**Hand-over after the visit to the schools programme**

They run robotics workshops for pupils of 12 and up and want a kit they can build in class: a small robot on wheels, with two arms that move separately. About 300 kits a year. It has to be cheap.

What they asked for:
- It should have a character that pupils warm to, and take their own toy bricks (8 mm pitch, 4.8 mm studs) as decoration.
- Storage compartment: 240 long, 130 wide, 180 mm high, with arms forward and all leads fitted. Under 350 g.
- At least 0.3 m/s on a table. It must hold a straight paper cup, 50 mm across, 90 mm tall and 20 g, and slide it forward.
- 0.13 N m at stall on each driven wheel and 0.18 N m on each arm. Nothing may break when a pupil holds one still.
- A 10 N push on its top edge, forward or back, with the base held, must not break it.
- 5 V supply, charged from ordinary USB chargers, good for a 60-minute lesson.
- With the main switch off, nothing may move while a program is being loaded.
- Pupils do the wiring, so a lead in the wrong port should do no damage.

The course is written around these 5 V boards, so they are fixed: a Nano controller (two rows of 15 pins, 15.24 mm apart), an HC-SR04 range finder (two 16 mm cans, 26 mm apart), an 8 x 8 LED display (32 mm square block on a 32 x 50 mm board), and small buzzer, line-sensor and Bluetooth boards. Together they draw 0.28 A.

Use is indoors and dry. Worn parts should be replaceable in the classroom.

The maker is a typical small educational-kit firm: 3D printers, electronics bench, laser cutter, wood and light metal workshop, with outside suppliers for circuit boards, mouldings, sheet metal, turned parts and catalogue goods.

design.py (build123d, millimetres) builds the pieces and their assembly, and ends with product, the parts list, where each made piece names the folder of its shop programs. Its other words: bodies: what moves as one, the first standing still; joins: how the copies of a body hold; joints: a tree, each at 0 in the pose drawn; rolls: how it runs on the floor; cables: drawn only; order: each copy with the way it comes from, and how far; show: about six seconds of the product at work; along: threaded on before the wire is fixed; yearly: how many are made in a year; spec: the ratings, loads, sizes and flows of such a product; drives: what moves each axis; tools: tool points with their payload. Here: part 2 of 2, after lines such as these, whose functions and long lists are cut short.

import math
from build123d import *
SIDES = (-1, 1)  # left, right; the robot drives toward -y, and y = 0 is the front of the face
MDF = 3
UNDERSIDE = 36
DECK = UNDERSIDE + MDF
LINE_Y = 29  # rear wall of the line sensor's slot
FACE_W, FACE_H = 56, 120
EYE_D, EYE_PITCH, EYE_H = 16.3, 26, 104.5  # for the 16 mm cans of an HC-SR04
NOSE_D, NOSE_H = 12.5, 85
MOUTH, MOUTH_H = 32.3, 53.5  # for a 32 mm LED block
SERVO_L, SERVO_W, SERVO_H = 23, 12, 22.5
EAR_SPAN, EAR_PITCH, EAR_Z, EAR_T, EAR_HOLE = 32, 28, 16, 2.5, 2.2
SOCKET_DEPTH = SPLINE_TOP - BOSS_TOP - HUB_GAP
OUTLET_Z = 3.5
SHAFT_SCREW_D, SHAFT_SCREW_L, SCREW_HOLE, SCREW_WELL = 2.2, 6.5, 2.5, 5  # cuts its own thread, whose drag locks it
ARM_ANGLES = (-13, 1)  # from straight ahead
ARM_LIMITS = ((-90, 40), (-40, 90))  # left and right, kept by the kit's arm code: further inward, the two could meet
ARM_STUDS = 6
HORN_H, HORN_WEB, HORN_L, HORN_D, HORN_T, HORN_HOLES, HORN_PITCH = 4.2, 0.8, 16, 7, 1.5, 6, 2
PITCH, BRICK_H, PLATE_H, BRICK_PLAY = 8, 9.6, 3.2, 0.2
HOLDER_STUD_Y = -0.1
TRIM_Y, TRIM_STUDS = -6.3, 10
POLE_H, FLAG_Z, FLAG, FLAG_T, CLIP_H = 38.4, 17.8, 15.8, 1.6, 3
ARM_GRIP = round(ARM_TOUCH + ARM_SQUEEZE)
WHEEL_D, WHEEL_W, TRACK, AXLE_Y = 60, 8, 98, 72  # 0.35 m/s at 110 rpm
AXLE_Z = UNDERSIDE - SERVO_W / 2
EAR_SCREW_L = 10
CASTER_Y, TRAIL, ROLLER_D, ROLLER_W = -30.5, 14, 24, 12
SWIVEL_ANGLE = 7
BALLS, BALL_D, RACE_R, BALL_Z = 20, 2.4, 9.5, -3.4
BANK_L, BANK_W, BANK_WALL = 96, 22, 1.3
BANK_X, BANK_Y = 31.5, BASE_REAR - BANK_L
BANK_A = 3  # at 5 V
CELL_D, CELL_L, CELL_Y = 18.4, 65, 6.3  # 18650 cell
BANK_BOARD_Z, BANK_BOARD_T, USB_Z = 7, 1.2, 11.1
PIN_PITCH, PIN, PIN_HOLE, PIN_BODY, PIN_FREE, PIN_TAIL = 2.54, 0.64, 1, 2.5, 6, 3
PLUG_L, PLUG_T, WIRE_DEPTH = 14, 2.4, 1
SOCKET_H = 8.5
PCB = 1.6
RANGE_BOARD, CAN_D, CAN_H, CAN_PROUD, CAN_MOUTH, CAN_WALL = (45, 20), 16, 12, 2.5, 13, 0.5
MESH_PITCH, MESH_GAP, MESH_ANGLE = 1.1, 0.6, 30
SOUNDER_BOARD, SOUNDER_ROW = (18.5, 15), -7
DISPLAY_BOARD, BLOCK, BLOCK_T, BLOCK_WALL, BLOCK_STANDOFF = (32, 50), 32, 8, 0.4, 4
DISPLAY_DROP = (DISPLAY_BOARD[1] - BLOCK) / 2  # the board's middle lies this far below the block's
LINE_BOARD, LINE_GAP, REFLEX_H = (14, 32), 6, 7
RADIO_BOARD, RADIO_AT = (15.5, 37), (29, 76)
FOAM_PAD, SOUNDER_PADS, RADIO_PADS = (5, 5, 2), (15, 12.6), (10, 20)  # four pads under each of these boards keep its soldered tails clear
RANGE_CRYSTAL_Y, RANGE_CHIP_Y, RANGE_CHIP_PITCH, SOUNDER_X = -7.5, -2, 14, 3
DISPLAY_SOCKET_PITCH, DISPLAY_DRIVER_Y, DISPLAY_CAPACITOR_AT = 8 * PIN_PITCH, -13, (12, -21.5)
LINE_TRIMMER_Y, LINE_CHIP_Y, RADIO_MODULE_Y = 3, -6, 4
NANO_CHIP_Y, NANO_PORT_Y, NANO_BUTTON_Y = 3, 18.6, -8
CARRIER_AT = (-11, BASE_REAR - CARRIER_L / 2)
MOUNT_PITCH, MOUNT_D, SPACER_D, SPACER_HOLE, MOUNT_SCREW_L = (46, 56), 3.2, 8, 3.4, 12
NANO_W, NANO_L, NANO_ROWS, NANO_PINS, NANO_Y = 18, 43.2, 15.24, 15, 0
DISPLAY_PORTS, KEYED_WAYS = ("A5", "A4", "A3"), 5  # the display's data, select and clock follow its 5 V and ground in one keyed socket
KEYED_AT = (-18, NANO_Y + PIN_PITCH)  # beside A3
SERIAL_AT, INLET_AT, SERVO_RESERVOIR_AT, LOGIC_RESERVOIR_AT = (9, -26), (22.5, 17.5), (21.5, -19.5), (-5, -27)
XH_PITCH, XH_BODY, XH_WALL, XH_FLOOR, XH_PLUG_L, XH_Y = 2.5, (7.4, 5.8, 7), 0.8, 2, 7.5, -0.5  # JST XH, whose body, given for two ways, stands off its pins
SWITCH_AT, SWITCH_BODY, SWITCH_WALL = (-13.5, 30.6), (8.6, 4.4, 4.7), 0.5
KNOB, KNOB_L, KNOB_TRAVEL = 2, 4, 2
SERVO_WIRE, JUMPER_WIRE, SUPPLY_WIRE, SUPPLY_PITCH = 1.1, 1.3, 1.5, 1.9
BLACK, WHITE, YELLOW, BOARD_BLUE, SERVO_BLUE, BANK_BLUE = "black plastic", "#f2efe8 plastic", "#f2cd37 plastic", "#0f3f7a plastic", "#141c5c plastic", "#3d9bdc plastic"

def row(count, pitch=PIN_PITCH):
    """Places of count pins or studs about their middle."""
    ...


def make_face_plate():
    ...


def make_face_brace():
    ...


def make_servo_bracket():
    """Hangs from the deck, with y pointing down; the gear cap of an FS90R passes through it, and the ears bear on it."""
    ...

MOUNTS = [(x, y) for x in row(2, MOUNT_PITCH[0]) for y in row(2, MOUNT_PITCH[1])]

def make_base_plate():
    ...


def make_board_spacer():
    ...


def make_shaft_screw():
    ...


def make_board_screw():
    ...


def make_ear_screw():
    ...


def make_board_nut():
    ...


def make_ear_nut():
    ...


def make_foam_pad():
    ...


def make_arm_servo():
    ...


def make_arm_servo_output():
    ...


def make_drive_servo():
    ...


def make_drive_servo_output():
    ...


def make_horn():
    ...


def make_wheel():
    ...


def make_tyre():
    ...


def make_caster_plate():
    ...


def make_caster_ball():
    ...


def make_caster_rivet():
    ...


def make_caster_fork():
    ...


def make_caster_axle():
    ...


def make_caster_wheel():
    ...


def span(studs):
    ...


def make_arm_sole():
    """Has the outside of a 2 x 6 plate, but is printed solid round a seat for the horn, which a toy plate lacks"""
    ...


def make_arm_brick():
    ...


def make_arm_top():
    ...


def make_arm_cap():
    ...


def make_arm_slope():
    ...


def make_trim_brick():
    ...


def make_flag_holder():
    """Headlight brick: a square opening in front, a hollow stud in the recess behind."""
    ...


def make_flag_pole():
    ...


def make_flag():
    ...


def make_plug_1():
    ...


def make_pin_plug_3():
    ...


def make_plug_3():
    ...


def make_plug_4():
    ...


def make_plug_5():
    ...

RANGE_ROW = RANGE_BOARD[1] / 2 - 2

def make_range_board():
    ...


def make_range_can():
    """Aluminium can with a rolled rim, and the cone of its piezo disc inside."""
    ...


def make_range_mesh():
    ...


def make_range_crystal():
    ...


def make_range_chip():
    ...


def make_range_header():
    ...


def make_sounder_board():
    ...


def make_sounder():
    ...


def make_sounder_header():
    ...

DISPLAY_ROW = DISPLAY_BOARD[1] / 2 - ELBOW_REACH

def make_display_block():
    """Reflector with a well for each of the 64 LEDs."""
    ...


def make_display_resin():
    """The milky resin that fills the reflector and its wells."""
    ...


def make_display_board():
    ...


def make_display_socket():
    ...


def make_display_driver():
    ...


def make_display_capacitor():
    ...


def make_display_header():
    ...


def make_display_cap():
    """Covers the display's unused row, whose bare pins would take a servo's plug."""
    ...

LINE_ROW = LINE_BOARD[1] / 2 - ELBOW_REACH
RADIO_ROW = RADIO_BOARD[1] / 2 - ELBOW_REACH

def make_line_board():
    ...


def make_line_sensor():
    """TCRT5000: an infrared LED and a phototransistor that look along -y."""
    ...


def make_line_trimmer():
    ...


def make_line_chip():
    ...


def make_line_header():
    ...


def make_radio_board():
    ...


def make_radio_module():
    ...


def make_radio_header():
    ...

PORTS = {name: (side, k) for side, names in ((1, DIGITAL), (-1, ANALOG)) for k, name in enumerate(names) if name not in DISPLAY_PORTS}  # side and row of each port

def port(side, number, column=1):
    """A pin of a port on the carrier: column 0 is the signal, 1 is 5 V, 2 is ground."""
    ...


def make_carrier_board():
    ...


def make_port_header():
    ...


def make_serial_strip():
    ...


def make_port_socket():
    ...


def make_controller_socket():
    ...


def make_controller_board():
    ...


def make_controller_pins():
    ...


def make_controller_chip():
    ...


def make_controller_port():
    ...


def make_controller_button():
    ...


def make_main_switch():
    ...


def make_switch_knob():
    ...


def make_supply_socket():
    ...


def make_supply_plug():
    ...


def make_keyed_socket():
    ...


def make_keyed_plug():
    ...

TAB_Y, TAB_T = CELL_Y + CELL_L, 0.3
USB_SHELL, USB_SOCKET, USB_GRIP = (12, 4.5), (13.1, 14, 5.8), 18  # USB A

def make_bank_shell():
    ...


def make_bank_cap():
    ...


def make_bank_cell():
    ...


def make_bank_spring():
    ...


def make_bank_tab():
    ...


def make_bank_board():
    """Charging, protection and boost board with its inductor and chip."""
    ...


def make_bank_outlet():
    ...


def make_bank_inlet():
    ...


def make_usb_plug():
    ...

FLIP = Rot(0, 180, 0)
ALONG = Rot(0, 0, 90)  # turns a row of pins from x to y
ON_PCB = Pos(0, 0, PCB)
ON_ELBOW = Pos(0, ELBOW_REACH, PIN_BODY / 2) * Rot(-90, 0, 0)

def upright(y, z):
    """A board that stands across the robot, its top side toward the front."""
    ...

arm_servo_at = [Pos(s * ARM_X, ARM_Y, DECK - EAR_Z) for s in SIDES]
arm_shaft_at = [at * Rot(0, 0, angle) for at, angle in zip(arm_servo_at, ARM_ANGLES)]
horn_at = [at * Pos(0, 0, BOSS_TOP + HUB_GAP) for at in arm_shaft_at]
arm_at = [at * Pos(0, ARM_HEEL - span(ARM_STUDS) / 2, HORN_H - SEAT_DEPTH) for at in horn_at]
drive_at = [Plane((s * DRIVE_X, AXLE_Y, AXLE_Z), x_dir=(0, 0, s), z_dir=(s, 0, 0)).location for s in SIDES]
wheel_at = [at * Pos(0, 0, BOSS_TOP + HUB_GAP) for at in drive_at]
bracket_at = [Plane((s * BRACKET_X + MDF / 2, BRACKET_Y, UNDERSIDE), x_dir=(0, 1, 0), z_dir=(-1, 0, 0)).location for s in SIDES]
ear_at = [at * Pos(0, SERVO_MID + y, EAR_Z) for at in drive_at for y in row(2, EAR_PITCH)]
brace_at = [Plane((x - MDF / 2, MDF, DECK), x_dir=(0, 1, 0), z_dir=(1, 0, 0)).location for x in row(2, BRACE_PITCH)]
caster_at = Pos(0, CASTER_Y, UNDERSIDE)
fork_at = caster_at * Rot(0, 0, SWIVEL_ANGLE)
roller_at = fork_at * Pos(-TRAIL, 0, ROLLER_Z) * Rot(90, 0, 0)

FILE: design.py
holder_at = Pos(row(TRIM_STUDS, PITCH)[0], TRIM_Y, DECK + BRICK_H)
pole_at = holder_at * Pos(0, HOLDER_STUD_Y, BRICK_H)

range_at = upright(CAN_H - CAN_PROUD + PCB, DECK + EYE_H)
range_header_at = range_at * Pos(0, RANGE_ROW, 0) * FLIP
sounder_at = Pos(0, MDF + FOAM_PAD[2], DECK + NOSE_H) * Rot(-90, 0, 0)
sounder_header_at = sounder_at * Pos(SOUNDER_ROW, 0, PCB) * ALONG
display_at = upright(BLOCK_T + BLOCK_STANDOFF + PCB, DECK + MOUTH_H - DISPLAY_DROP)
block_at = display_at * Pos(0, DISPLAY_DROP, PCB + BLOCK_STANDOFF)
display_header_at = [display_at * Rot(0, 0, angle) * Pos(0, DISPLAY_ROW, PCB) for angle in (180, 0)]
line_at = upright(LINE_Y, LINE_GAP + REFLEX_H / 2 + LINE_BOARD[1] / 2)
line_header_at = line_at * Pos(0, LINE_ROW, PCB)
bank_at = Pos(BANK_X, BANK_Y, DECK)
cell_at = bank_at * Pos(0, 0, BANK_WALL + CELL_D / 2) * Rot(-90, 0, 0)
bank_ports_at = bank_at * Pos(0, BANK_L - BANK_WALL, 0)
usb_at = bank_at * Pos(0, BANK_L, USB_Z) * Rot(-90, 0, 0)
radio_at = Pos(*RADIO_AT, DECK + BANK_W + FOAM_PAD[2])
radio_header_at = radio_at * Rot(0, 0, 180) * Pos(0, RADIO_ROW, PCB)
foam_at = [at * Pos(x, y, -FOAM_PAD[2]) for at, (u, v) in ((sounder_at, SOUNDER_PADS), (radio_at, RADIO_PADS)) for x in row(2, u) for y in row(2, v)]
carrier_at = Pos(*CARRIER_AT, DECK + MDF)
carrier_top = carrier_at * ON_PCB
nano_at = carrier_top * Pos(0, NANO_Y, SOCKET_H + PIN_BODY)
switch_at = carrier_top * Pos(*SWITCH_AT)
supply_socket_at = carrier_top * Pos(*INLET_AT) * ALONG
supply_plug_at = supply_socket_at * Pos(0, 0, XH_FLOOR)
keyed_socket_at = carrier_top * Pos(*KEYED_AT)
keyed_plug_at = keyed_socket_at * Pos(0, 0, XH_FLOOR)


def on_port(name, column=1):
    """The place of a plug on port "A0" or "D7"; its +x points outward, from signal to ground."""
    side, number = PORTS[name]
    return carrier_top * Pos(*port(side, number, column), PIN_BODY if name in SERVO_PORTS else SOCKET_H) * Rot(0, 0, 90 - 90 * side)


ARM_PORTS, WHEEL_PORTS = ("D2", "D3"), ("D4", "D5")  # these four lie on the servo rail
SERVO_PORTS = ARM_PORTS + WHEEL_PORTS
LOGIC_PORTS = [name for name in PORTS if name not in SERVO_PORTS]  # these are sockets, which a servo's plug can't go on
THREE_WAY_PORTS = ("D6", "D7", "A7")
ONE_WAY_PORTS = ("D8",)
range_plug_at = range_header_at * Pos(0, 0, PIN_BODY)
sounder_plug_at = sounder_header_at * Pos(0, 0, PIN_BODY)
display_plug_at = display_header_at[0] * ON_ELBOW
display_cap_at = display_header_at[1] * ON_ELBOW
line_plug_at = line_header_at * ON_ELBOW
radio_plug_at = radio_header_at * ON_ELBOW
serial_plug_at = carrier_top * Pos(*SERIAL_AT, PIN_BODY)


# ---------------------------------------------------------------- Wiring

def mouths(at, ways, pitch=PIN_PITCH, length=PLUG_L):
    """Where each wire leaves a plug."""
    return [at * Pos(x, 0, length - WIRE_DEPTH) for x in row(ways, pitch)]


def pins(name):
    """Signal, 5 V and ground of a port's plug."""
    return mouths(on_port(name), 3)


def signal(name):
    return mouths(on_port(name, 0), 1)


def outlet(servo_at):
    """Signal, 5 V and ground where they leave a servo."""
    return mouths(servo_at * Pos(0, -SERVO_W / 2, OUTLET_Z) * Rot(90, 0, 0), 3, SERVO_WIRE + 0.05, 0)[::-1]


def lead(colours, d, starts, way, ends, pitch=0):
    """Wires that run side by side through the points of way, from one plug to another."""
    middle = lambda places: sum((p.position for p in places), Vector()) / len(places)
    across = lambda places: (places[-1].position - places[0].position).normalized() if len(places) > 1 else Plane(places[0]).x_dir
    out, into = Plane(starts[0]).z_dir, -Plane(ends[0]).z_dir
    spots = [middle(starts) + out * WIRE_DEPTH, *map(Vector, way), middle(ends) - into * WIRE_DEPTH]
    heads = [((b - a).normalized() * (c - b).length + (c - b).normalized() * (b - a).length).normalized() for a, b, c in zip(spots, spots[1:], spots[2:])]
    sides = [across(starts)]
    for before, head in zip([out, *heads], [*heads, into]):
        sides.append(sides[-1] - (before + head) * (sides[-1].dot(head) / (1 + before.dot(head))))
    twist = math.degrees(math.atan2(sides[-1].cross(across(ends)).dot(into), sides[-1].dot(across(ends))))
    sides = [side.rotate(Axis((0, 0, 0), head), twist * ((k + 1) / (len(heads) + 1)) ** 2) for k, (side, head) in enumerate(zip(sides[1:], heads))]
    wires = []
    for colour, start, end, shift in zip(colours.split(), starts, ends, row(len(starts), pitch or d + 0.1)):
        path = [(start.position, out), (start.position + out * WIRE_DEPTH, out), *[(p + side * shift, head) for p, side, head in zip(spots[1:], sides, heads)],
                (end.position - into * WIRE_DEPTH, into), (end.position, into)]
        wires.append({"d": d, "finish": f"{WIRE_COLOURS[colour]} plastic", "through": [["frame", list(p), list(head)] for p, head in path]})
    return wires


WIRE_COLOURS = {"black": "#161616", "brown": "#5a3020", "red": "#c8281e", "orange": "#f07a20", "yellow": "#e6c83c", "green": "#14876a",
                "blue": "#1e64c8", "purple": "#5f3560", "grey": "#7c7873", "white": "#ececec"}
RIBBON = "orange red brown"
range_wires, sounder_wires, display_wires = mouths(range_plug_at, 4), mouths(sounder_plug_at, 3), mouths(display_plug_at, 5)
radio_wires, serial_wires, line_wires = mouths(radio_plug_at, 4), mouths(serial_plug_at, 4), mouths(line_plug_at, 3)
usb_wires, inlet_wires = mouths(usb_at, 2, SUPPLY_PITCH, USB_GRIP), mouths(supply_plug_at, 2, XH_PITCH, XH_PLUG_L)
keyed_wires = mouths(keyed_plug_at, KEYED_WAYS, XH_PITCH, XH_PLUG_L)

# Source: the power bank, 5 V, 3 A, by a 22 AWG lead to the carrier's keyed 3 A inlet, a 3 A resettable fuse and a FET, which the main switch turns on.
# Servo rail, 5 V, 2.6 A, straight from the FET, with 470 uF and the pilot lamp. Each servo has its driver inside, and takes 0.2 A running, 0.65 A starting or stalled:
#   D2 left arm, D3 right arm, D4 left wheel, D5 right wheel; signal, 5 V, ground
#   the arms return through a shunt that is read on A6: the controller eases them open above 0.4 A together, so no size of cup holds them stalled
# Logic rail, 4.6 V, 0.28 A, from the servo rail through a Schottky diode, with 470 uF of its own. The programming lead feeds this rail alone,
# so with the main switch off the drives are dead whether it is in or not:
#   D7 and D8: range finder, 15 mA; 5 V, trigger, echo, ground           D6: sounder, 25 mA; signal, spare pin, ground
#   keyed socket: display, 150 mA; 5 V, ground, data from A5, select from A4, clock from A3
#   A7: line sensor, 20 mA; signal, 5 V, ground
#   serial header: radio, 40 mA; 5 V, ground, its output to D9, its input from D10, which leaves D0 and D1 to the programming lead
#   controller: 25 mA, by its sockets
# In all: 1.1 A while it slides a cup, 2.0 A as it drives off with one, and 2.9 A with all four servos stalled
WAYS = {
    "left arm": [(-35, -44.5, 22), (-34.5, -41, 16), (-35.5, -20.5, 20.5), (-27, 7, 23), (-19, 22, 28), (-15.5, 25, 37.5), (-20, 26.5, 51),
                 (-30, 27, 61.5), (-43, 28, 73), (-50, 32, 85), (-49, 39, 95), (-46.5, 47, 96), (-40, 57, 90), (-28, 62, 82),
                 (-10, 60, 78), (2, 59.5, 70)],
    "right arm": [(35.5, -44.5, 25.5), (30, -47.5, 24), (23.5, -47, 24.5), (20.5, -43, 28), (22.5, -36, 32), (24.5, -23, 33), (22, 2, 28),
                  (17, 18, 28), (15.5, 25, 38), (15, 26, 57), (14, 36, 72), (10, 52, 78), (5, 61.5, 70)],
    "left wheel": [(-20.5, 84, 27.5), (-14, 87, 27), (-8, 80.5, 26.5), (-8, 55, 26), (-12, 37, 27), (-14.5, 29, 38), (-15, 31, 54),
                   (-13, 42, 78), (-5, 56, 86), (3, 65, 76)],
    "right wheel": [(20.5, 83.5, 29), (14, 87, 27), (8, 80, 26), (8, 55, 26), (12, 37, 27), (15, 29, 38), (15, 31, 53),
                    (15, 43, 68), (14, 59.5, 80), (7, 68, 76)],
    "range finder": [(2, 35, 147.5), (6, 40, 134.5), (17, 42, 125), (34, 43, 121.5), (45.5, 45, 119.5), (53, 50.5, 116), (54.5, 58, 113),
                     (49, 65.5, 112), (33.5, 71.5, 111), (13, 76, 101), (3, 77, 80)],
    "range ground": [(-2, 35, 153), (5, 38.5, 145), (17, 38.5, 131), (35, 39, 126), (48, 41, 122.5), (57.5, 48, 117), (60, 58, 112),
                     (52.5, 68, 108.5), (35.5, 73.5, 106.5), (17.5, 75.5, 97), (8.5, 76, 80)],
    "sounder": [(-3.5, 30, 121.5), (6, 27, 112), (18, 25, 104.5), (31, 26, 102), (41, 27, 98), (48, 31, 91), (50, 36, 83),
                (46, 42, 75), (36, 48, 73), (25, 60, 75), (15, 70.5, 78), (7.5, 71.5, 73)],
    "radio supply": [(32, 33, 65), (37, 27, 64.5), (41, 24.5, 70.5), (40, 24, 78), (32, 25, 85), (16, 30, 88), (4, 38, 81),
                     (0.5, 41, 69)],
    "radio data": [(25.5, 34, 70), (22, 33, 84), (20, 33, 104), (25, 34, 114), (34, 35, 116), (43, 39, 115), (45, 47, 113),
                   (36, 53, 111), (14, 50, 105), (-2, 43, 88), (-4.5, 41, 70)],
    "display supply": [(4.5, 15, 40), (4.5, 19.5, 41.5), (3, 22, 48), (-7, 20, 51), (-20, 22.5, 45), (-35.5, 15, 50), (-43.5, 17, 56.5),
                       (-44, 25, 60), (-38, 36, 66), (-34, 52, 71), (-33, 66.5, 64)],
    "display data": [(-3, 15, 40), (-3, 18.5, 40.5), (-9.5, 23.5, 52), (-20, 22, 59), (-27, 24, 72), (-34.5, 33.5, 86), (-36.5, 39.5, 98),
                     (-30, 45, 102), (-23, 58, 97), (-25.5, 68, 80), (-26.5, 69.5, 64)],
    "line signal": [(-5, 25.5, 62), (-16, 21, 67), (-34, 20, 69), (-45, 23, 71.5), (-52, 29, 70), (-51, 37, 65), (-45, 44, 67),
                    (-41, 49, 80), (-37, 51, 89), (-28, 54, 89), (-24, 58, 75)],
    "line supply": [(0, 28, 64), (-8, 37, 69), (-20, 50, 75), (-26, 57, 72)],
    "supply": [(29, 126, 50.5), (20, 128, 53), (13, 117, 59), (11.5, 100, 66), (11.5, 88, 63.5)],
}
CABLES = [
    *lead(RIBBON, SERVO_WIRE, outlet(arm_servo_at[0]), WAYS["left arm"], pins(ARM_PORTS[0])),
    *lead(RIBBON, SERVO_WIRE, outlet(arm_servo_at[1]), WAYS["right arm"], pins(ARM_PORTS[1])),
    *lead(RIBBON, SERVO_WIRE, outlet(drive_at[0]), WAYS["left wheel"], pins(WHEEL_PORTS[0])),
    *lead(RIBBON, SERVO_WIRE, outlet(drive_at[1]), WAYS["right wheel"], pins(WHEEL_PORTS[1])),
    *lead("red yellow green", JUMPER_WIRE, range_wires[:3], WAYS["range finder"], [*pins("D7")[1::-1], *signal("D8")], PIN_PITCH),
    *lead("black", JUMPER_WIRE, range_wires[3:], WAYS["range ground"], pins("D7")[2:]),
    *lead("white black", JUMPER_WIRE, sounder_wires[::2], WAYS["sounder"], pins("D6")[::2]),
    *lead("brown grey", JUMPER_WIRE, radio_wires[:2], WAYS["radio supply"], serial_wires[:1:-1]),
    *lead("yellow purple", JUMPER_WIRE, radio_wires[2:], WAYS["radio data"], serial_wires[1::-1]),
    *lead("green blue", JUMPER_WIRE, display_wires[:2], WAYS["display supply"], keyed_wires[:2]),
    *lead("white grey purple", JUMPER_WIRE, display_wires[2:], WAYS["display data"], keyed_wires[2:]),
    *lead("orange", JUMPER_WIRE, line_wires[:1], WAYS["line signal"], pins("A7")[:1]),
    *lead("red black", JUMPER_WIRE, line_wires[1:], WAYS["line supply"], pins("A7")[1:]),
    *lead("red black", SUPPLY_WIRE, usb_wires, WAYS["supply"], inlet_wires),
    # inside the power bank, from the cell's spring to the board
    {"d": JUMPER_WIRE, "finish": BLACK, "through": [["frame", list((bank_at * Pos(p)).position), way] for p, way in (
        ((0, 3.5, 14), [1, 0, 1]), ((6.8, 9, 18.5), [0, 1, 0]), ((6.8, TAB_Y - 2, 18.5), [0, 1, 0]), ((8, TAB_Y + 5, BANK_BOARD_Z + BANK_BOARD_T), [0, 0, -1]))]},
]


if __name__ == "__main__":
    arm_servo, arm_output, drive_servo, drive_output = make_arm_servo(), make_arm_servo_output(), make_drive_servo(), make_drive_servo_output()
    horn, wheel, tyre, shaft_screw = make_horn(), make_wheel(), make_tyre(), make_shaft_screw()
    sole, arm_brick, slope, arm_top, cap = make_arm_sole(), make_arm_brick(), make_arm_slope(), make_arm_top(), make_arm_cap()
    ball, can, mesh, range_chip = make_caster_ball(), make_range_can(), make_range_mesh(), make_range_chip()
    display_socket, display_header = make_display_socket(), make_display_header()
    spacer, board_screw, board_nut = make_board_spacer(), make_board_screw(), make_board_nut()
    port_header, port_socket, nano_socket, nano_pins = make_port_header(), make_port_socket(), make_controller_socket(), make_controller_pins()
    brace, bracket, ear_screw, ear_nut, foam_pad = make_face_brace(), make_servo_bracket(), make_ear_screw(), make_ear_nut(), make_foam_pad()
    plug_1, plug_3, plug_4, pin_plug_3 = make_plug_1(), make_plug_3(), make_plug_4(), make_pin_plug_3()
    assembly = Compound(children=[
        Pos(0, 0, UNDERSIDE) * make_base_plate(),  # Base plate-1
        upright(MDF, DECK) * make_face_plate(),  # Face plate-1
        *[at * brace for at in brace_at],  # Face brace
        *[at * bracket for at in bracket_at],  # Servo bracket
        *[at * Pos(0, 0, EAR_T + MDF) * ear_screw for at in ear_at],  # Ear screw
        *[at * FLIP * ear_nut for at in ear_at],  # Ear nut
        *[at * drive_servo for at in drive_at],  # Drive servo
        *[at * drive_output for at in drive_at],  # Drive servo output
        *[at * wheel for at in wheel_at],  # Wheel
        *[at * tyre for at in wheel_at],  # Tyre
        *[at * Pos(0, 0, WHEEL_W / 2) * shaft_screw for at in wheel_at],  # Shaft screw
        *[at * arm_servo for at in arm_servo_at],  # Arm servo
        *[at * arm_output for at in arm_shaft_at],  # Arm servo output
        *[at * horn for at in horn_at],  # Horn
        *[at * Pos(0, 0, SOCKET_DEPTH + HORN_WEB) * shaft_screw for at in horn_at],  # Shaft screw
        *[at * sole for at in arm_at],  # Arm sole
        *[at * Pos(x, -PITCH, PLATE_H) * arm_brick for at in arm_at for x in row(2, PITCH)],  # Arm brick
        *[at * Pos(0, 2 * PITCH, PLATE_H) * slope for at in arm_at],  # Arm slope
        *[at * Pos(0, -PITCH, PLATE_H + BRICK_H) * arm_top for at in arm_at],  # Arm top
        *[at * Pos(0, 1.5 * PITCH, PLATE_H + BRICK_H) * cap for at in arm_at],  # Arm cap
        caster_at * make_caster_plate(),  # Caster plate-1
        caster_at * make_caster_rivet(),  # Caster rivet-1
        *[caster_at * Rot(0, 0, k * 360 / BALLS) * Pos(RACE_R, 0, BALL_Z) * ball for k in range(BALLS)],  # Caster ball
        fork_at * make_caster_fork(),  # Caster fork-1
        roller_at * make_caster_axle(),  # Caster axle-1
        roller_at * make_caster_wheel(),  # Caster wheel-1
        Pos(0, TRIM_Y, DECK) * make_trim_brick(),  # Trim brick-1
        holder_at * make_flag_holder(),  # Flag holder-1
        pole_at * make_flag_pole(),  # Flag pole-1
        pole_at * Pos(0, 0, FLAG_Z) * make_flag(),  # Flag-1
        range_at * make_range_board(),  # Range board-1
        *[range_at * Pos(x, 0, PCB) * can for x in row(2, EYE_PITCH)],  # Range can
        *[range_at * Pos(x, 0, PCB + CAN_H - CAN_WALL) * Rot(0, 0, MESH_ANGLE) * mesh for x in row(2, EYE_PITCH)],  # Range mesh
        range_at * Pos(0, RANGE_CRYSTAL_Y, PCB) * make_range_crystal(),  # Range crystal-1
        *[range_at * Pos(x, RANGE_CHIP_Y, 0) * FLIP * ALONG * range_chip for x in row(3, RANGE_CHIP_PITCH)],  # Range chip
        range_header_at * make_range_header(),  # Range header-1
        sounder_at * make_sounder_board(),  # Sounder board-1
        sounder_at * Pos(SOUNDER_X, 0, PCB) * make_sounder(),  # Sounder-1
        sounder_header_at * make_sounder_header(),  # Sounder header-1
        display_at * make_display_board(),  # Display board-1
        block_at * make_display_block(),  # Display block-1
        block_at * make_display_resin(),  # Display resin-1
        *[block_at * Pos(0, y, -BLOCK_STANDOFF) * display_socket for y in row(2, DISPLAY_SOCKET_PITCH)],  # Display socket
        display_at * Pos(0, DISPLAY_DRIVER_Y, PCB) * make_display_driver(),  # Display driver-1
        display_at * Pos(*DISPLAY_CAPACITOR_AT, PCB) * make_display_capacitor(),  # Display capacitor-1
        *[at * display_header for at in display_header_at],  # Display header
        display_cap_at * make_display_cap(),  # Display cap-1
        line_at * make_line_board(),  # Line board-1
        line_at * Pos(0, -LINE_BOARD[1] / 2 - REFLEX_H / 2, PCB) * make_line_sensor(),  # Line sensor-1
        line_at * Pos(0, LINE_TRIMMER_Y, PCB) * make_line_trimmer(),  # Line trimmer-1
        line_at * Pos(0, LINE_CHIP_Y, PCB) * make_line_chip(),  # Line chip-1
        line_header_at * make_line_header(),  # Line header-1
        radio_at * make_radio_board(),  # Radio board-1
        radio_at * Pos(0, RADIO_MODULE_Y, PCB) * make_radio_module(),  # Radio module-1
        radio_header_at * make_radio_header(),  # Radio header-1
        *[at * foam_pad for at in foam_at],  # Foam pad
        bank_at * make_bank_shell(),  # Bank shell-1
        bank_at * make_bank_cap(),  # Bank cap-1
        cell_at * Pos(0, 0, CELL_Y) * make_bank_cell(),  # Bank cell-1
        cell_at * Pos(0, 0, BANK_WALL) * make_bank_spring(),  # Bank spring-1
        bank_at * Pos(0, TAB_Y + TAB_T / 2, BANK_BOARD_Z - 1) * make_bank_tab(),  # Bank tab-1
        bank_ports_at * Pos(0, 0, BANK_BOARD_Z) * make_bank_board(),  # Bank board-1
        bank_ports_at * Pos(0, 0, USB_Z) * make_bank_outlet(),  # Bank outlet-1
        bank_ports_at * Pos(0, 0, BANK_BOARD_Z) * make_bank_inlet(),  # Bank inlet-1
        usb_at * make_usb_plug(),  # USB plug-1
        carrier_at * make_carrier_board(),  # Carrier board-1
        *[carrier_at * Pos(x, y, -MDF) * spacer for x, y in MOUNTS],  # Board spacer
        *[carrier_top * Pos(x, y, 0) * board_screw for x, y in MOUNTS],  # Board screw
        *[carrier_at * Pos(x, y, -2 * MDF) * FLIP * board_nut for x, y in MOUNTS],  # Board nut
        *[carrier_top * Pos(*port(*PORTS[name])) * port_header for name in SERVO_PORTS],  # Port header
        *[carrier_top * Pos(*port(*PORTS[name])) * port_socket for name in LOGIC_PORTS],  # Port socket
        carrier_top * Pos(*SERIAL_AT) * make_serial_strip(),  # Serial strip-1
        switch_at * make_main_switch(),  # Main switch-1
        switch_at * Pos(-KNOB_TRAVEL / 2, 0) * make_switch_knob(),  # Switch knob-1
        supply_socket_at * make_supply_socket(),  # Supply socket-1
        supply_plug_at * make_supply_plug(),  # Supply plug-1
        keyed_socket_at * make_keyed_socket(),  # Keyed socket-1
        keyed_plug_at * make_keyed_plug(),  # Keyed plug-1
        *[carrier_top * Pos(x, NANO_Y) * ALONG * nano_socket for x in row(2, NANO_ROWS)],  # Controller socket
        nano_at * make_controller_board(),  # Controller board-1
        *[nano_at * Pos(x, 0) * FLIP * ALONG * nano_pins for x in row(2, NANO_ROWS)],  # Controller pins
        nano_at * Pos(0, NANO_CHIP_Y, PCB) * Rot(0, 0, 45) * make_controller_chip(),  # Controller chip-1
        nano_at * Pos(0, NANO_PORT_Y, PCB) * make_controller_port(),  # Controller port-1
        nano_at * Pos(0, NANO_BUTTON_Y, PCB) * make_controller_button(),  # Controller button-1
        *[on_port(name, 0) * plug_1 for name in ONE_WAY_PORTS],  # Plug 1 way
        *[on_port(name) * pin_plug_3 for name in THREE_WAY_PORTS],  # Pin plug 3 way
        *[at * plug_3 for at in (*map(on_port, SERVO_PORTS), sounder_plug_at, line_plug_at)],  # Plug 3 way
        *[at * plug_4 for at in (range_plug_at, radio_plug_at, serial_plug_at)],  # Plug 4 way
        display_plug_at * make_plug_5(),  # Plug 5 way-1
    ])


def copies(piece, count):
    return [f"{piece}-{k + 1}" for k in range(count)]


def unit(name, parts):
    """The parts of one bought unit: finish, material and grams of each."""
    return {piece: {"bought": name, "finish": finish, "material": material, "grams": grams} for piece, (finish, material, grams) in parts.items()}


def toy(name, finish, grams):
    return {"bought": f"LEGO {name}", "finish": finish, "material": "ABS", "grams": grams}


def connector(name, grams, finish="black plastic"):
    return {"bought": name, "finish": finish, "material": "PA6", "grams": grams}


def put(names, way, travel=30):
    return {"put": [names] if isinstance(names, str) else names, "from": list(way), "travel": travel}


def arm_steps(k):
    """The servo of one arm, the sole with its horn, the screw, and the bricks over it."""
    stack = [f"Arm brick-{2 * k - 1}", f"Arm brick-{2 * k}", f"Arm slope-{k}", f"Arm top-{k}", f"Arm cap-{k}"]
    return [put([f"Arm servo-{k}", f"Arm servo output-{k}"], UP, 40), {"group": f"arm {k}", "steps": [{"put": [f"Horn-{k}"]}, put(f"Arm sole-{k}", UP, 15)]},
            put(f"@arm {k}", UP), put(f"Shaft screw-{k + 2}", UP), *[put(name, UP, 15) for name in stack]]

def wheel_steps(k):
    """One drive servo is screwed to its bracket on the bench; the bracket goes into the deck, and the wheel onto the spline."""
    out, inward, ears = (SIDES[k - 1], 0, 0), (-SIDES[k - 1], 0, 0), (2 * k - 1, 2 * k)
    drive = [{"put": [f"Servo bracket-{k}"]}, put([f"Drive servo-{k}", f"Drive servo output-{k}"], inward, 15),
             put([f"Ear screw-{n}" for n in ears], out, 15), put([f"Ear nut-{n}" for n in ears], inward, 20)]
    return [{"group": f"drive {k}", "steps": drive}, put(f"@drive {k}", DOWN), put([f"Wheel-{k}", f"Tyre-{k}"], out), put(f"Shaft screw-{k}", out)]


def rolled(distance):
    return {"roll": distance, "caster wheel": math.degrees(distance / (ROLLER_D / 2))}


def arm_body(k):
    return [f"{piece}-{k}" for piece in ("Arm servo output", "Horn", "Arm sole", "Arm slope", "Arm top", "Arm cap")] + [f"Arm brick-{2 * k - 1}", f"Arm brick-{2 * k}", f"Shaft screw-{k + 2}"]


UP, DOWN, BEHIND = (0, 0, 1), (0, 0, -1), (0, 1, 0)
HANDS = ("left", "right")
ARM_STALL, WHEEL_STALL = 0.18, 0.13  # N m
FACE_PUSH = 10  # N: a finger on the face's top edge while the deck is held
ARM_SERVO, DRIVE_SERVO = f"SG90 micro servo 5 V, {ARM_STALL} N m", f"FS90R continuous micro servo 5 V, {WHEEL_STALL} N m"
CASTER = ["Caster plate-1", "Caster rivet-1", *copies("Caster ball", BALLS), "Caster fork-1", "Caster axle-1", "Caster wheel-1"]
RANGE_FINDER = ["Range board-1", *copies("Range can", 2), *copies("Range mesh", 2), "Range crystal-1", *copies("Range chip", 3), "Range header-1"]
SOUNDER = ["Sounder board-1", "Sounder-1", "Sounder header-1"]
DISPLAY = ["Display board-1", "Display block-1", "Display resin-1", *copies("Display socket", 2), "Display driver-1", "Display capacitor-1", *copies("Display header", 2)]
LINE_SENSOR = ["Line board-1", "Line sensor-1", "Line trimmer-1", "Line chip-1", "Line header-1"]
RADIO = ["Radio board-1", "Radio module-1", "Radio header-1"]
BANK = [f"Bank {part}-1" for part in ("shell", "cap", "cell", "spring", "tab", "board", "outlet", "inlet")]
CONTROLLER = ["Controller board-1", *copies("Controller pins", 2), "Controller chip-1", "Controller port-1", "Controller button-1"]
PORT_COPIES = dict(zip((*SERVO_PORTS, *LOGIC_PORTS), copies("Port header", len(SERVO_PORTS)) + copies("Port socket", len(LOGIC_PORTS))))
PORT_PLUGS = {name: f"{piece}-{k}" for piece, names in (("Plug 1 way", ONE_WAY_PORTS), ("Pin plug 3 way", THREE_WAY_PORTS), ("Plug 3 way", SERVO_PORTS)) for k, name in enumerate(names, 1)}
SOLDERED = [*copies("Controller socket", 2), *PORT_COPIES.values(), "Serial strip-1", "Supply socket-1", "Keyed socket-1"]
SOUNDER_FOAM, RADIO_FOAM = copies("Foam pad", 8)[:4], copies("Foam pad", 8)[4:]
CARRIER_PLUGS = [*PORT_PLUGS.values(), "Plug 4 way-3", "Supply plug-1", "Keyed plug-1"]

product = {
    "name": "Laser-cut teaching robot",
    "yearly": 300,
    "pieces": {
        "Base plate": {"folder": "base_plate", "material": "MDF", "finish": "MDF"},
        "Face plate": {"folder": "face_plate", "material": "MDF", "finish": "MDF", "inside": "#2b170c paint"},
        "Face brace": {"folder": "face_brace", "material": "MDF", "finish": "MDF"},
        "Servo bracket": {"folder": "servo_bracket", "material": "MDF", "finish": "MDF"},
        "Board spacer": {"folder": "board_spacer", "material": "MDF", "finish": "MDF"},
        "Carrier board": {"folder": "carrier_board", "material": "FR4", "finish": "#a01820 plastic"},
        "Arm sole": {"folder": "arm_sole", "material": "ABS", "finish": YELLOW},
        "Display cap": {"folder": "display_cap", "material": "ABS", "finish": BLACK},
        **unit(f"FS90R wheel {WHEEL_D} x {WHEEL_W} with tyre, for a 4.8 mm spline", {"Wheel": (BLACK, "ABS", 5.2), "Tyre": ("black rubber", "rubber NR", 4.6)}),
        "Shaft screw": {"bought": f"TAPPING {SHAFT_SCREW_D}x{SHAFT_SCREW_L}"},
        "Board screw": {"bought": f"ISO7045 M3x{MOUNT_SCREW_L}"},
        "Board nut": {"bought": "ISO10511 M3"},
        "Ear screw": {"bought": f"ISO7045 M2x{EAR_SCREW_L}"},
        "Ear nut": {"bought": "ISO10511 M2"},
        "Foam pad": {"bought": "double-sided adhesive foam square 5 x 5 x 2", "finish": WHITE, "material": "foam", "grams": 0.01},
        "Arm servo": {"bought": ARM_SERVO, "finish": SERVO_BLUE, "material": "PC", "grams": 8.6},
        "Arm servo output": {"bought": ARM_SERVO, "finish": WHITE, "material": "acetal (POM)", "grams": 0.4},
        "Drive servo": {"bought": DRIVE_SERVO, "finish": SERVO_BLUE, "material": "PC", "grams": 9.6},
        "Drive servo output": {"bought": DRIVE_SERVO, "finish": WHITE, "material": "acetal (POM)", "grams": 0.4},
        "Horn": {"bought": "single-arm horn for a 4.8 mm spline", "finish": WHITE, "material": "PA6", "grams": 0.3},
        "Arm brick": toy("3010 brick 1 x 4", YELLOW, 1.6),
        "Arm slope": toy("3039 slope 2 x 2", YELLOW, 1.1),
        "Arm top": toy("3020 plate 2 x 4", YELLOW, 1.2),
        "Arm cap": toy("3023 plate 1 x 2", "#5a5c58 plastic", 0.4),
        "Trim brick": toy("6111 brick 1 x 10", WHITE, 3.8),
        "Flag holder": toy("4070 headlight brick 1 x 1", WHITE, 0.4),
        "Flag pole": toy("3957 antenna 1 x 4", WHITE, 0.4),
        "Flag": toy("2335 flag 2 x 2 with clips", "#d0202e plastic", 0.5),
        **unit("swivel castor, 1 inch, top plate", {
            "Caster plate": ("zinc steel", "steel DC01", 7.5), "Caster rivet": ("zinc steel", "cold-heading steel C10C", 1.2), "Caster ball": ("steel", "bearing steel 100Cr6", 0.06),
            "Caster fork": ("zinc steel", "steel DC01", 10), "Caster axle": ("zinc steel", "cold-heading steel C10C", 2.4), "Caster wheel": (WHITE, "PP", 4.3)}),
        **unit("HC-SR04 ultrasonic range module 5 V 15 mA", {
            "Range board": (BOARD_BLUE, "FR4", 2.8), "Range can": ("aluminium", "aluminium 1050-H14", 2), "Range mesh": ("#24221e paint", "stainless steel 304", 0.1),
            "Range crystal": ("steel", "steel DC01", 0.5), "Range chip": (BLACK, "bakelite", 0.2), "Range header": (BLACK, "PA6", 0.3)}),
        **unit("KY-006 passive buzzer module 5 V 25 mA", {"Sounder board": (BOARD_BLUE, "FR4", 0.8), "Sounder": (BLACK, "PBT-GF30", 1.4), "Sounder header": (BLACK, "PA6", 0.2)}),
        **unit("MAX7219 8 x 8 LED matrix module 5 V 150 mA", {
            "Display board": (BOARD_BLUE, "FR4", 4.8), "Display block": (BLACK, "PC", 3), "Display resin": ("#cfcdc2 plastic", "resin", 5), "Display socket": (BLACK, "PA6", 0.4),
            "Display driver": (BLACK, "bakelite", 2.2), "Display capacitor": (BLACK, "aluminium 1050-H14", 0.2), "Display header": (BLACK, "PA6", 0.4)}),
        **unit("TCRT5000 line sensor module 5 V 20 mA", {
            "Line board": (BOARD_BLUE, "FR4", 1.4), "Line sensor": (BLACK, "PC", 0.4), "Line trimmer": ("blue plastic", "PA6", 0.4), "Line chip": (BLACK, "bakelite", 0.1), "Line header": (BLACK, "PA6", 0.2)}),
        **unit("HC-06 Bluetooth serial module 5 V 40 mA", {"Radio board": (BOARD_BLUE, "FR4", 1.8), "Radio module": ("#1c6b3a plastic", "FR4", 1), "Radio header": (BLACK, "PA6", 0.3)}),
        **unit("Arduino Nano v3 controller module 5 V", {
            "Controller board": (BOARD_BLUE, "FR4", 2.8), "Controller pins": (BLACK, "PA6", 1), "Controller chip": (BLACK, "bakelite", 0.2),
            "Controller port": ("steel", "stainless steel 304", 0.8), "Controller button": (WHITE, "PA6", 0.1)}),
        # the quick-charge kind, with a 10 A cell and a synchronous boost converter; the 1 A and 2 A kinds won't start four servos at once
        **unit(f"USB power bank 2500 mAh, 5 V {BANK_A} A, with protection", {
            "Bank shell": (BANK_BLUE, "ABS", 12), "Bank cap": (BANK_BLUE, "ABS", 1.5), "Bank cell": ("#18a8d8 plastic", "steel DC01", 45), "Bank spring": ("steel", "spring steel", 0.3),
            "Bank tab": ("steel", "steel DC01", 0.2), "Bank board": ("#1c6b3a plastic", "FR4", 4), "Bank outlet": ("steel", "stainless steel 304", 2), "Bank inlet": ("steel", "stainless steel 304", 0.3)}),
        **unit("OS102011MA1Q right-angle slide switch 12 V 0.1 A", {"Main switch": ("steel", "steel DC01", 0.5), "Switch knob": (BLACK, "PA6", 0.1)}),
        "Controller socket": connector("socket strip 1 x 15, 2.54 mm", 1.3),
        "Port header": connector("pin header 1 x 3, 2.54 mm", 0.2),
        "Port socket": connector("socket strip 1 x 3, 2.54 mm", 0.3),
        "Serial strip": connector("pin header 1 x 4, 2.54 mm", 0.3),
        "Supply socket": connector("JST B2B-XH-A socket, 3 A", 0.3, WHITE),
        "Supply plug": connector("JST XHP-2 plug, 3 A", 0.2, WHITE),
        "Keyed socket": connector("JST B5B-XH-A socket, 3 A", 0.6, WHITE),
        "Keyed plug": connector("JST XHP-5 plug, 3 A", 0.4, WHITE),
        "USB plug": connector("USB A plug of the supply lead, 3 A", 4),
        "Plug 1 way": connector("jumper plug 1 way, male, 2.54 mm", 0.2),
        "Pin plug 3 way": connector("jumper plug 3 way, male, 2.54 mm", 0.5),
        "Plug 3 way": connector("jumper plug 3 way, 2.54 mm", 0.5),
        "Plug 4 way": connector("jumper plug 4 way, 2.54 mm", 0.7),
        "Plug 5 way": connector("jumper plug 5 way, 2.54 mm", 0.9),
    },
    "bodies": {
        "frame": ["Base plate-1"],
        **{f"{hand} wheel": [f"{piece}-{k}" for piece in ("Drive servo output", "Wheel", "Tyre", "Shaft screw")] for k, hand in enumerate(HANDS, 1)},
        **{f"{hand} arm": arm_body(k) for k, hand in enumerate(HANDS, 1)},
        "fork": ["Caster fork-1", "Caster axle-1"],
        "roller": ["Caster wheel-1"],
        "knob": ["Switch knob-1"],
    },
    "joins": [
        # the MDF pieces take wood glue
        *[[name, "Base plate-1", "glue"] for name in ("Face plate-1", *copies("Face brace", 2), *copies("Servo bracket", 2))],
        *[[name, "Face plate-1", "glue"] for name in copies("Face brace", 2)],
        # these take hot-melt, which peels off for a change of part
        *[[name, "Base plate-1", "glue"] for name in (*copies("Arm servo", 2), "Caster plate-1", "Line board-1", "Bank shell-1", "Trim brick-1")],
        *[[name, "Face plate-1", "glue"] for name in (*copies("Range can", 2), "Display block-1")],
        *[[name, side, "glue"] for name in SOUNDER_FOAM for side in ("Face plate-1", "Sounder board-1")],
        *[[name, side, "glue"] for name in RADIO_FOAM for side in ("Bank shell-1", "Radio board-1")],
        *[[f"Arm sole-{k}", f"Horn-{k}", "glue"] for k in (1, 2)],  # epoxy, keyed through the horn's holes, keeps it in its seat
        # printed studs have no clutch: the long bricks take ABS cement, the slope a dab of hot-melt, so that it comes off for the horn's screw
        *[[f"Arm brick-{n}", f"{plate}-{(n + 1) // 2}", join] for n in range(1, 5) for plate, join in (("Arm sole", "glue"), ("Arm top", "press"))],
        *[[f"Arm slope-{k}", f"{plate}-{k}", join] for k in (1, 2) for plate, join in (("Arm sole", "glue"), ("Arm cap", "press"))],
        ["Flag holder-1", "Trim brick-1", "press"], ["Flag pole-1", "Flag holder-1", "press"],
        ["Flag-1", "Flag pole-1", "press"],  # two sprung clips
        *[[name, "Carrier board-1", "solder"] for name in (*SOLDERED, "Main switch-1")],
        # sockets and plugs hold by sprung contacts, and pull off by hand, but for those on the boards' own pins, which the maker also fixes with hot-melt
        *[[f"Controller pins-{k}", f"Controller socket-{k}", "press"] for k in (1, 2)],
        *[[copy, PORT_COPIES[name], "press"] for name, copy in PORT_PLUGS.items()],
        ["Plug 3 way-5", "Sounder header-1", "press"], ["Plug 3 way-6", "Line header-1", "press"], ["Plug 5 way-1", "Display header-1", "press"],
        ["Plug 4 way-1", "Range header-1", "press"], ["Plug 4 way-2", "Radio header-1", "press"], ["Plug 4 way-3", "Serial strip-1", "press"],
        ["Supply plug-1", "Supply socket-1", "press"], ["Keyed plug-1", "Keyed socket-1", "press"], ["USB plug-1", "Bank outlet-1", "press"],
        ["Display cap-1", "Display header-2", "glue"],  # hot-melt
    ],
    "joints": [
        *[{"name": f"{hand} wheel", "type": "hinge", "on": "frame", "moves": f"{hand} wheel", "at": [s * TRACK / 2, AXLE_Y, AXLE_Z], "axis": [1, 0, 0]} for s, hand in zip(SIDES, HANDS)],
        *[{"name": f"{hand} arm", "type": "hinge", "on": "frame", "moves": f"{hand} arm", "at": list(at.position), "axis": [0, 0, 1], "range": [limit - angle for limit in limits]}
          for at, angle, limits, hand in zip(horn_at, ARM_ANGLES, ARM_LIMITS, HANDS)],
        {"name": "swivel", "type": "hinge", "on": "frame", "moves": "fork", "at": [0, CASTER_Y, UNDERSIDE + BALL_Z], "axis": [0, 0, 1]},
        {"name": "caster wheel", "type": "hinge", "on": "fork", "moves": "roller", "at": list(roller_at.position), "axis": list(Plane(fork_at).y_dir)},
        {"name": "main switch", "type": "slide", "on": "frame", "moves": "knob", "at": list(switch_at.position), "axis": [1, 0, 0], "range": [0, KNOB_TRAVEL]},
    ],
    "drives": [
        *[{"joint": f"{hand} wheel", "by": [f"Drive servo-{k}", f"Drive servo output-{k}"], "rated": 0.06, "peak": WHEEL_STALL, "speed": 660} for k, hand in enumerate(HANDS, 1)],
        *[{"joint": f"{hand} arm", "by": [f"Arm servo-{k}", f"Arm servo output-{k}"], "rated": 0.12, "peak": ARM_STALL, "speed": 600} for k, hand in enumerate(HANDS, 1)],
    ],
    "tools": [{"on": f"Arm brick-{n}", "at": list((at * Pos(-s * PITCH, -span(ARM_STUDS) / 2, PITCH)).position), "payload_kg": 0.02} for n, s, at in zip((2, 3), SIDES, arm_at)],
    "rolls": {"along": [0, -1, 0], "wheels": [["left wheel", "Tyre-1"], ["right wheel", "Tyre-2"]]},
    "cables": CABLES,
    # the five boards come with their plugs fixed on, and the display with its cap: each of these is listed after its board
    "order": [
        {"put": ["Base plate-1"]},
        put(copies("Board spacer", 4), UP),
        {"group": "carrier", "steps": [{"put": ["Carrier board-1"]}, *[put(name, UP, 15) for name in SOLDERED], put(["Main switch-1", "Switch knob-1"], UP, 15)]},
        put("@carrier", UP), put(copies("Board screw", 4), UP), put(copies("Board nut", 4), DOWN), put(CONTROLLER, UP),
        *wheel_steps(1), *wheel_steps(2), put(CASTER, DOWN), put(LINE_SENSOR, DOWN, 45), put("Plug 3 way-6", UP, 15),
        {"group": "face", "steps": [{"put": ["Face plate-1"]}, put(RANGE_FINDER, BEHIND), put("Plug 4 way-1", BEHIND), put(SOUNDER_FOAM, BEHIND),
                                    put(DISPLAY, BEHIND), put("Plug 5 way-1", DOWN), put("Display cap-1", UP, 15), put(SOUNDER, BEHIND), put("Plug 3 way-5", BEHIND)]},
        put(copies("Face brace", 2), UP), put("@face", UP, 80), *arm_steps(1), *arm_steps(2),
        put(BANK, UP), put(RADIO_FOAM, UP), put(RADIO, UP), put("Plug 4 way-2", (0, -1, 0), 12),
        *[put(name, UP, 20) for name in CARRIER_PLUGS], put("USB plug-1", BEHIND),
        put("Trim brick-1", UP, 20), put("Flag holder-1", UP), put("Flag pole-1", UP), put("Flag-1", UP),
    ],
    "show": [
        {"move": {"main switch": KNOB_TRAVEL}, "seconds": 0.2},
        {"light": True, "seconds": 0.3},
        {"move": {"swivel": -90 - SWIVEL_ANGLE, "left arm": -45, "right arm": 55}, "seconds": 0.8},
        {"move": rolled(120), "seconds": 1.2},
        {"move": {"left arm": ARM_GRIP - ARM_ANGLES[0], "right arm": -ARM_GRIP - ARM_ANGLES[1]}, "seconds": 0.7},
        {"move": rolled(200), "seconds": 0.9},
        {"move": {"left arm": -60, "right arm": 70}, "seconds": 0.5},
        {"move": {"left arm": 50}, "seconds": 0.3},
        {"move": {"left arm": 0, "right arm": -40}, "seconds": 0.4},
        {"move": {"right arm": 0}, "seconds": 0.4},
    ],
    "spec": {"grams": 285, "volts": 5, "size": [TRACK + WHEEL_W, None, DECK + FACE_H],
             "loads": [{"joint": f"{hand} {axis}", "newton_metres": stall} for hand in HANDS for axis, stall in (("wheel", WHEEL_STALL), ("arm", ARM_STALL))]
             + [{"on": "Face plate-1", "newtons": FACE_PUSH, "way": [0, s, 0], "at": [0, MDF / 2, DECK + FACE_H]} for s in SIDES]},
}
